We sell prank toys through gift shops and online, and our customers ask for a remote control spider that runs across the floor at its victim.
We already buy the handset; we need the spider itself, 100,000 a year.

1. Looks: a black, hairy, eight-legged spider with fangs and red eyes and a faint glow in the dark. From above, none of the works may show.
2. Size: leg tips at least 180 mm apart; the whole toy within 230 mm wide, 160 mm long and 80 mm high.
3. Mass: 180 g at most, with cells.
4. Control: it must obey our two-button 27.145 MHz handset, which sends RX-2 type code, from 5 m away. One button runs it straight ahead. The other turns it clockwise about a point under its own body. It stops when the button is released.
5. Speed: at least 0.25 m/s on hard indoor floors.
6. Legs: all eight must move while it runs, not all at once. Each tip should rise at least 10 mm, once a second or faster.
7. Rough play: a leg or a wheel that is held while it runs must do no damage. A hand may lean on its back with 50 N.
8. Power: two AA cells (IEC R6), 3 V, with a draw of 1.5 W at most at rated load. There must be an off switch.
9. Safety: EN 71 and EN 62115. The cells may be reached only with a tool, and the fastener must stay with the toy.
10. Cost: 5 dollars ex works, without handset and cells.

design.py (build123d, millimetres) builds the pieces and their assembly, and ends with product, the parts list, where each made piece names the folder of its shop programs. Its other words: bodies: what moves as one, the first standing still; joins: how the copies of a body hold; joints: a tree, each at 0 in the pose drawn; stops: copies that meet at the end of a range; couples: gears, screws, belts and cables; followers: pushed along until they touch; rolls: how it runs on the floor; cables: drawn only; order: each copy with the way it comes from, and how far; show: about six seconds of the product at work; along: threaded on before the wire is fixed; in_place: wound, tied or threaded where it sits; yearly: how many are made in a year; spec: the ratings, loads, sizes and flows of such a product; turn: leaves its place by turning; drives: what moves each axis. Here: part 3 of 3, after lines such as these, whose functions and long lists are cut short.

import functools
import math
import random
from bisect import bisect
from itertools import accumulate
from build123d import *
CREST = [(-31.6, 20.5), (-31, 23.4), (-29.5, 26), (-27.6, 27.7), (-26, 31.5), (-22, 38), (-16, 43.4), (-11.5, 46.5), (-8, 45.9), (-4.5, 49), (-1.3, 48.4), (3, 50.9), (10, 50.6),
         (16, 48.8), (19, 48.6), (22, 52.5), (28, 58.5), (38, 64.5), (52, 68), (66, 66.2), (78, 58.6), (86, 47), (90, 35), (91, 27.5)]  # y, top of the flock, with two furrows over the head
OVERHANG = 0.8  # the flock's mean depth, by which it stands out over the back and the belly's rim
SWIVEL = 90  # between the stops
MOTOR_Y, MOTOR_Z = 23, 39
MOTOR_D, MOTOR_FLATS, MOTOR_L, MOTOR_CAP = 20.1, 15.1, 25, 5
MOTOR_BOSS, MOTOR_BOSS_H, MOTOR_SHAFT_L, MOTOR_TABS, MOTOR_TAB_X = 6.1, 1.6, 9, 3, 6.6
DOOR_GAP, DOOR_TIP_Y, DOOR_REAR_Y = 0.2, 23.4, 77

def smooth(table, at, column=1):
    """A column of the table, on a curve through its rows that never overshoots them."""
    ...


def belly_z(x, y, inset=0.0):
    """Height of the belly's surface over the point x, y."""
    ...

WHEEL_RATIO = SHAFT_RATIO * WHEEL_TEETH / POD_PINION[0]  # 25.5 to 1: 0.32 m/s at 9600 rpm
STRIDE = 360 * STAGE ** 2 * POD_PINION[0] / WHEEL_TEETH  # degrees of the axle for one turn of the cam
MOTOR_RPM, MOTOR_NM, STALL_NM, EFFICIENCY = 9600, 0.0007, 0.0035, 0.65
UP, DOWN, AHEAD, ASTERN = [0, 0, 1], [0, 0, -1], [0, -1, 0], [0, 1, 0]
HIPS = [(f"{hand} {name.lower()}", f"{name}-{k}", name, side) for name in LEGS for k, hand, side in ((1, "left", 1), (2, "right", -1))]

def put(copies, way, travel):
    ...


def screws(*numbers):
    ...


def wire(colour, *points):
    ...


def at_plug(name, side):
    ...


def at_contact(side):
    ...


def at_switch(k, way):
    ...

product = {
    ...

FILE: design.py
    "followers": [{"joint": joint, "between": [copy, "Leg cam-1"], "toward": -1} for joint, copy, _, _ in HIPS],
    "drives": [{"joint": "axle", "by": ["Motor-1", "Motor shaft-1"], "rated": round(MOTOR_NM * WHEEL_RATIO * EFFICIENCY, 3),
                "peak": round(STALL_NM * WHEEL_RATIO * EFFICIENCY, 3), "speed": round(6 * MOTOR_RPM / WHEEL_RATIO), "brake": False}],
    "rolls": {"along": AHEAD, "driven_by": "axle",
              "wheels": [["axle", "Tyre-1"], ["idler", "Idler wheel-1"], ["left wheel", "Rear wheel-1"], ["right wheel", "Rear wheel-2"]]},
    # One rail: 3 V from two AA cells, through the slide switch (3 A), plug J1 (3 poles, 2 A) and a resetting fuse that holds 0.5 A and trips by 1 A.
    # It takes 0.3 A running and 0.45 A at the motor's rated load. A held leg only slips the cam's clutch. A held wheel draws 1.1 A (2 ohm in the motor,
    # 0.75 in cells, fuse, bridge and leads) and trips the fuse, and so do reversed cells; cells too weak to trip it leave the motor little over its rated 1.5 W.
    # Motor: MOSFET bridge (4 A) on the receiver board, plug J2 (2 poles), 100 nF across its terminals. The bridge shorts it when the signal ends; the switch cuts all.
    # Sensor: the 27 MHz aerial, soldered into pad J3. There is no brake
    "cables": [
        wire("red", at_contact(1), ((16, 77, 43), (0.6, -1, 0)), ((22, 58, 44), AHEAD), at_switch(0, DOWN)),
        wire("red", at_switch(-1, UP), ((18.5, 43, 47), (0, 1, 0.8)), ((15, 60, 51), ASTERN), at_plug("supply", 1)),
        wire("black", at_contact(-1), ((-9, 77, 45), (0.2, -1, 0.4)), ((3, 68, 51), (1, 0, 0)), at_plug("supply", -1)),
        *[wire(colour, ((side * MOTOR_TAB_X, MOTOR_Y + MOTOR_L + MOTOR_TABS - 0.5, MOTOR_Z + 1), UP), ((side * 4, 53, 50), (-side, 1, 0)), at_plug("motor", side))
          for colour, side in (("yellow", 1), ("blue", -1))],
    ],
    "order": [
        put("Belly-1", UP, 40), put("Door nut-1", UP, 15),
        {"group": "shaft", "steps": [put("Main shaft-1", UP, 10), put("Pod pinion-1", UP, 30)]},
        {"group": "drive wheel", "steps": [put("Crown wheel-1", UP, 10), put("Tyre-1", [1, 0, 0], 6)]},
        {"group": "pod", "steps": [put("Pod-1", UP, 10), put("@shaft", DOWN, 36), put("@drive wheel", DOWN, 14), put("Idler wheel-1", DOWN, 14),
                                   put("Axle-1", [1, 0, 0], 24), put("Thrust washer-1", UP, 24)]},  # a forked anvil backs the wheel's hub from below
        put("@pod", DOWN, 40), put("Shaft clip-1", [-1, 0, 0], 8),
        put(", ".join(copy for _, copy, _, _ in HIPS), UP, 50),
        put("Leg cam-1", UP, 30),
        {"group": "switch", "steps": [put("Switch body-1, Switch lever-1", UP, 10), put("Slider-1", DOWN, 6)]},
        {"group": "chassis", "steps": [put("Chassis-1", UP, 10), put("Gear pin-1, Gear pin-2", UP, 20), put("@switch", DOWN, 15), put("Bridge contact-1", UP, 25),
                                       {"put": ["Spring contact-1", "Spring contact-2"], "path": [[0, -1.4, 0], [0, 0, 25]]}, put(screws(8, 9), UP, 15)]},
        put("@chassis", UP, 45), put(screws(1, 2, 3, 4), UP, 30),
        put("Cam gear-1", UP, 20), put("Lay gear-1", UP, 15), put("Main gear-1", UP, 15), put("Crown gear-1", UP, 15),
        {"group": "motor", "steps": [put("Motor-1, Motor shaft-1", UP, 10), put("Motor pinion-1", AHEAD, 8), put("Motor capacitor-1, Motor pad-1", UP, 10)]},
        put("@motor", UP, 25), put("Gearbox cover-1", UP, 25), put(screws(5, 6, 7), UP, 20),
        {"group": "board", "steps": [put("Receiver board-1", UP, 10), put("Socket-1, Supply socket-1", UP, 10), put("Aerial-1", UP, 10)]},
        put("@board", UP, 20), put(screws(10, 11), UP, 20), put("Plug-1, Supply plug-1", UP, 10),
        {"group": "back", "steps": [put("Back-1", UP, 10), {"put": ["Flock-1"], "in_place": "poured"}, put("Eye-1, Eye-2", AHEAD, 10), put("Fang-1, Fang-2", DOWN, 14)]},  # glue and fibres are sprayed on
        put("@back", UP, 45), put(screws(12, 13), DOWN, 55),
        put("Cell-1, Cell-2", DOWN, 30),
        {"group": "door", "steps": [put("Door-1", UP, 10), put("Rear wheel-1, Rear wheel-2", UP, 16), put("Rear pin-1", [1, 0, 0], 14), put("Rear pin-2", [-1, 0, 0], 14)]},
        {"put": ["@door"], "turn": {"at": [0, DOOR_REAR_Y, belly_z(0, DOOR_REAR_Y)], "axis": [1, 0, 0], "angle": 20}, "path": [[0, -4, -1], [0, 0, -20]]},
        put("Door screw-1", DOWN, 20),
    ],
    "show": [
        {"move": {"axle": round(1.2 * STRIDE)}, "seconds": 3, "steady": True},
        {"move": {"swivel": SWIVEL}, "seconds": 0.5},
        {"move": {"swivel": 0}, "seconds": 0.5},
        {"move": {"axle": round(2 * STRIDE)}, "seconds": 2, "steady": True},
    ],
    "spec": {"size": [208, 144, 68], "grams": 140, "volts": 3, "watts": 1.5,
             "loads": [{"joint": "axle", "newton_metres": round(STALL_NM * WHEEL_RATIO * EFFICIENCY, 3)},  # a wheel that is held
                       {"on": "Back-1", "newtons": 50, "way": DOWN, "at": [0, 52, smooth(CREST, 52) - OVERHANG]}]},  # a hand that leans on it
}
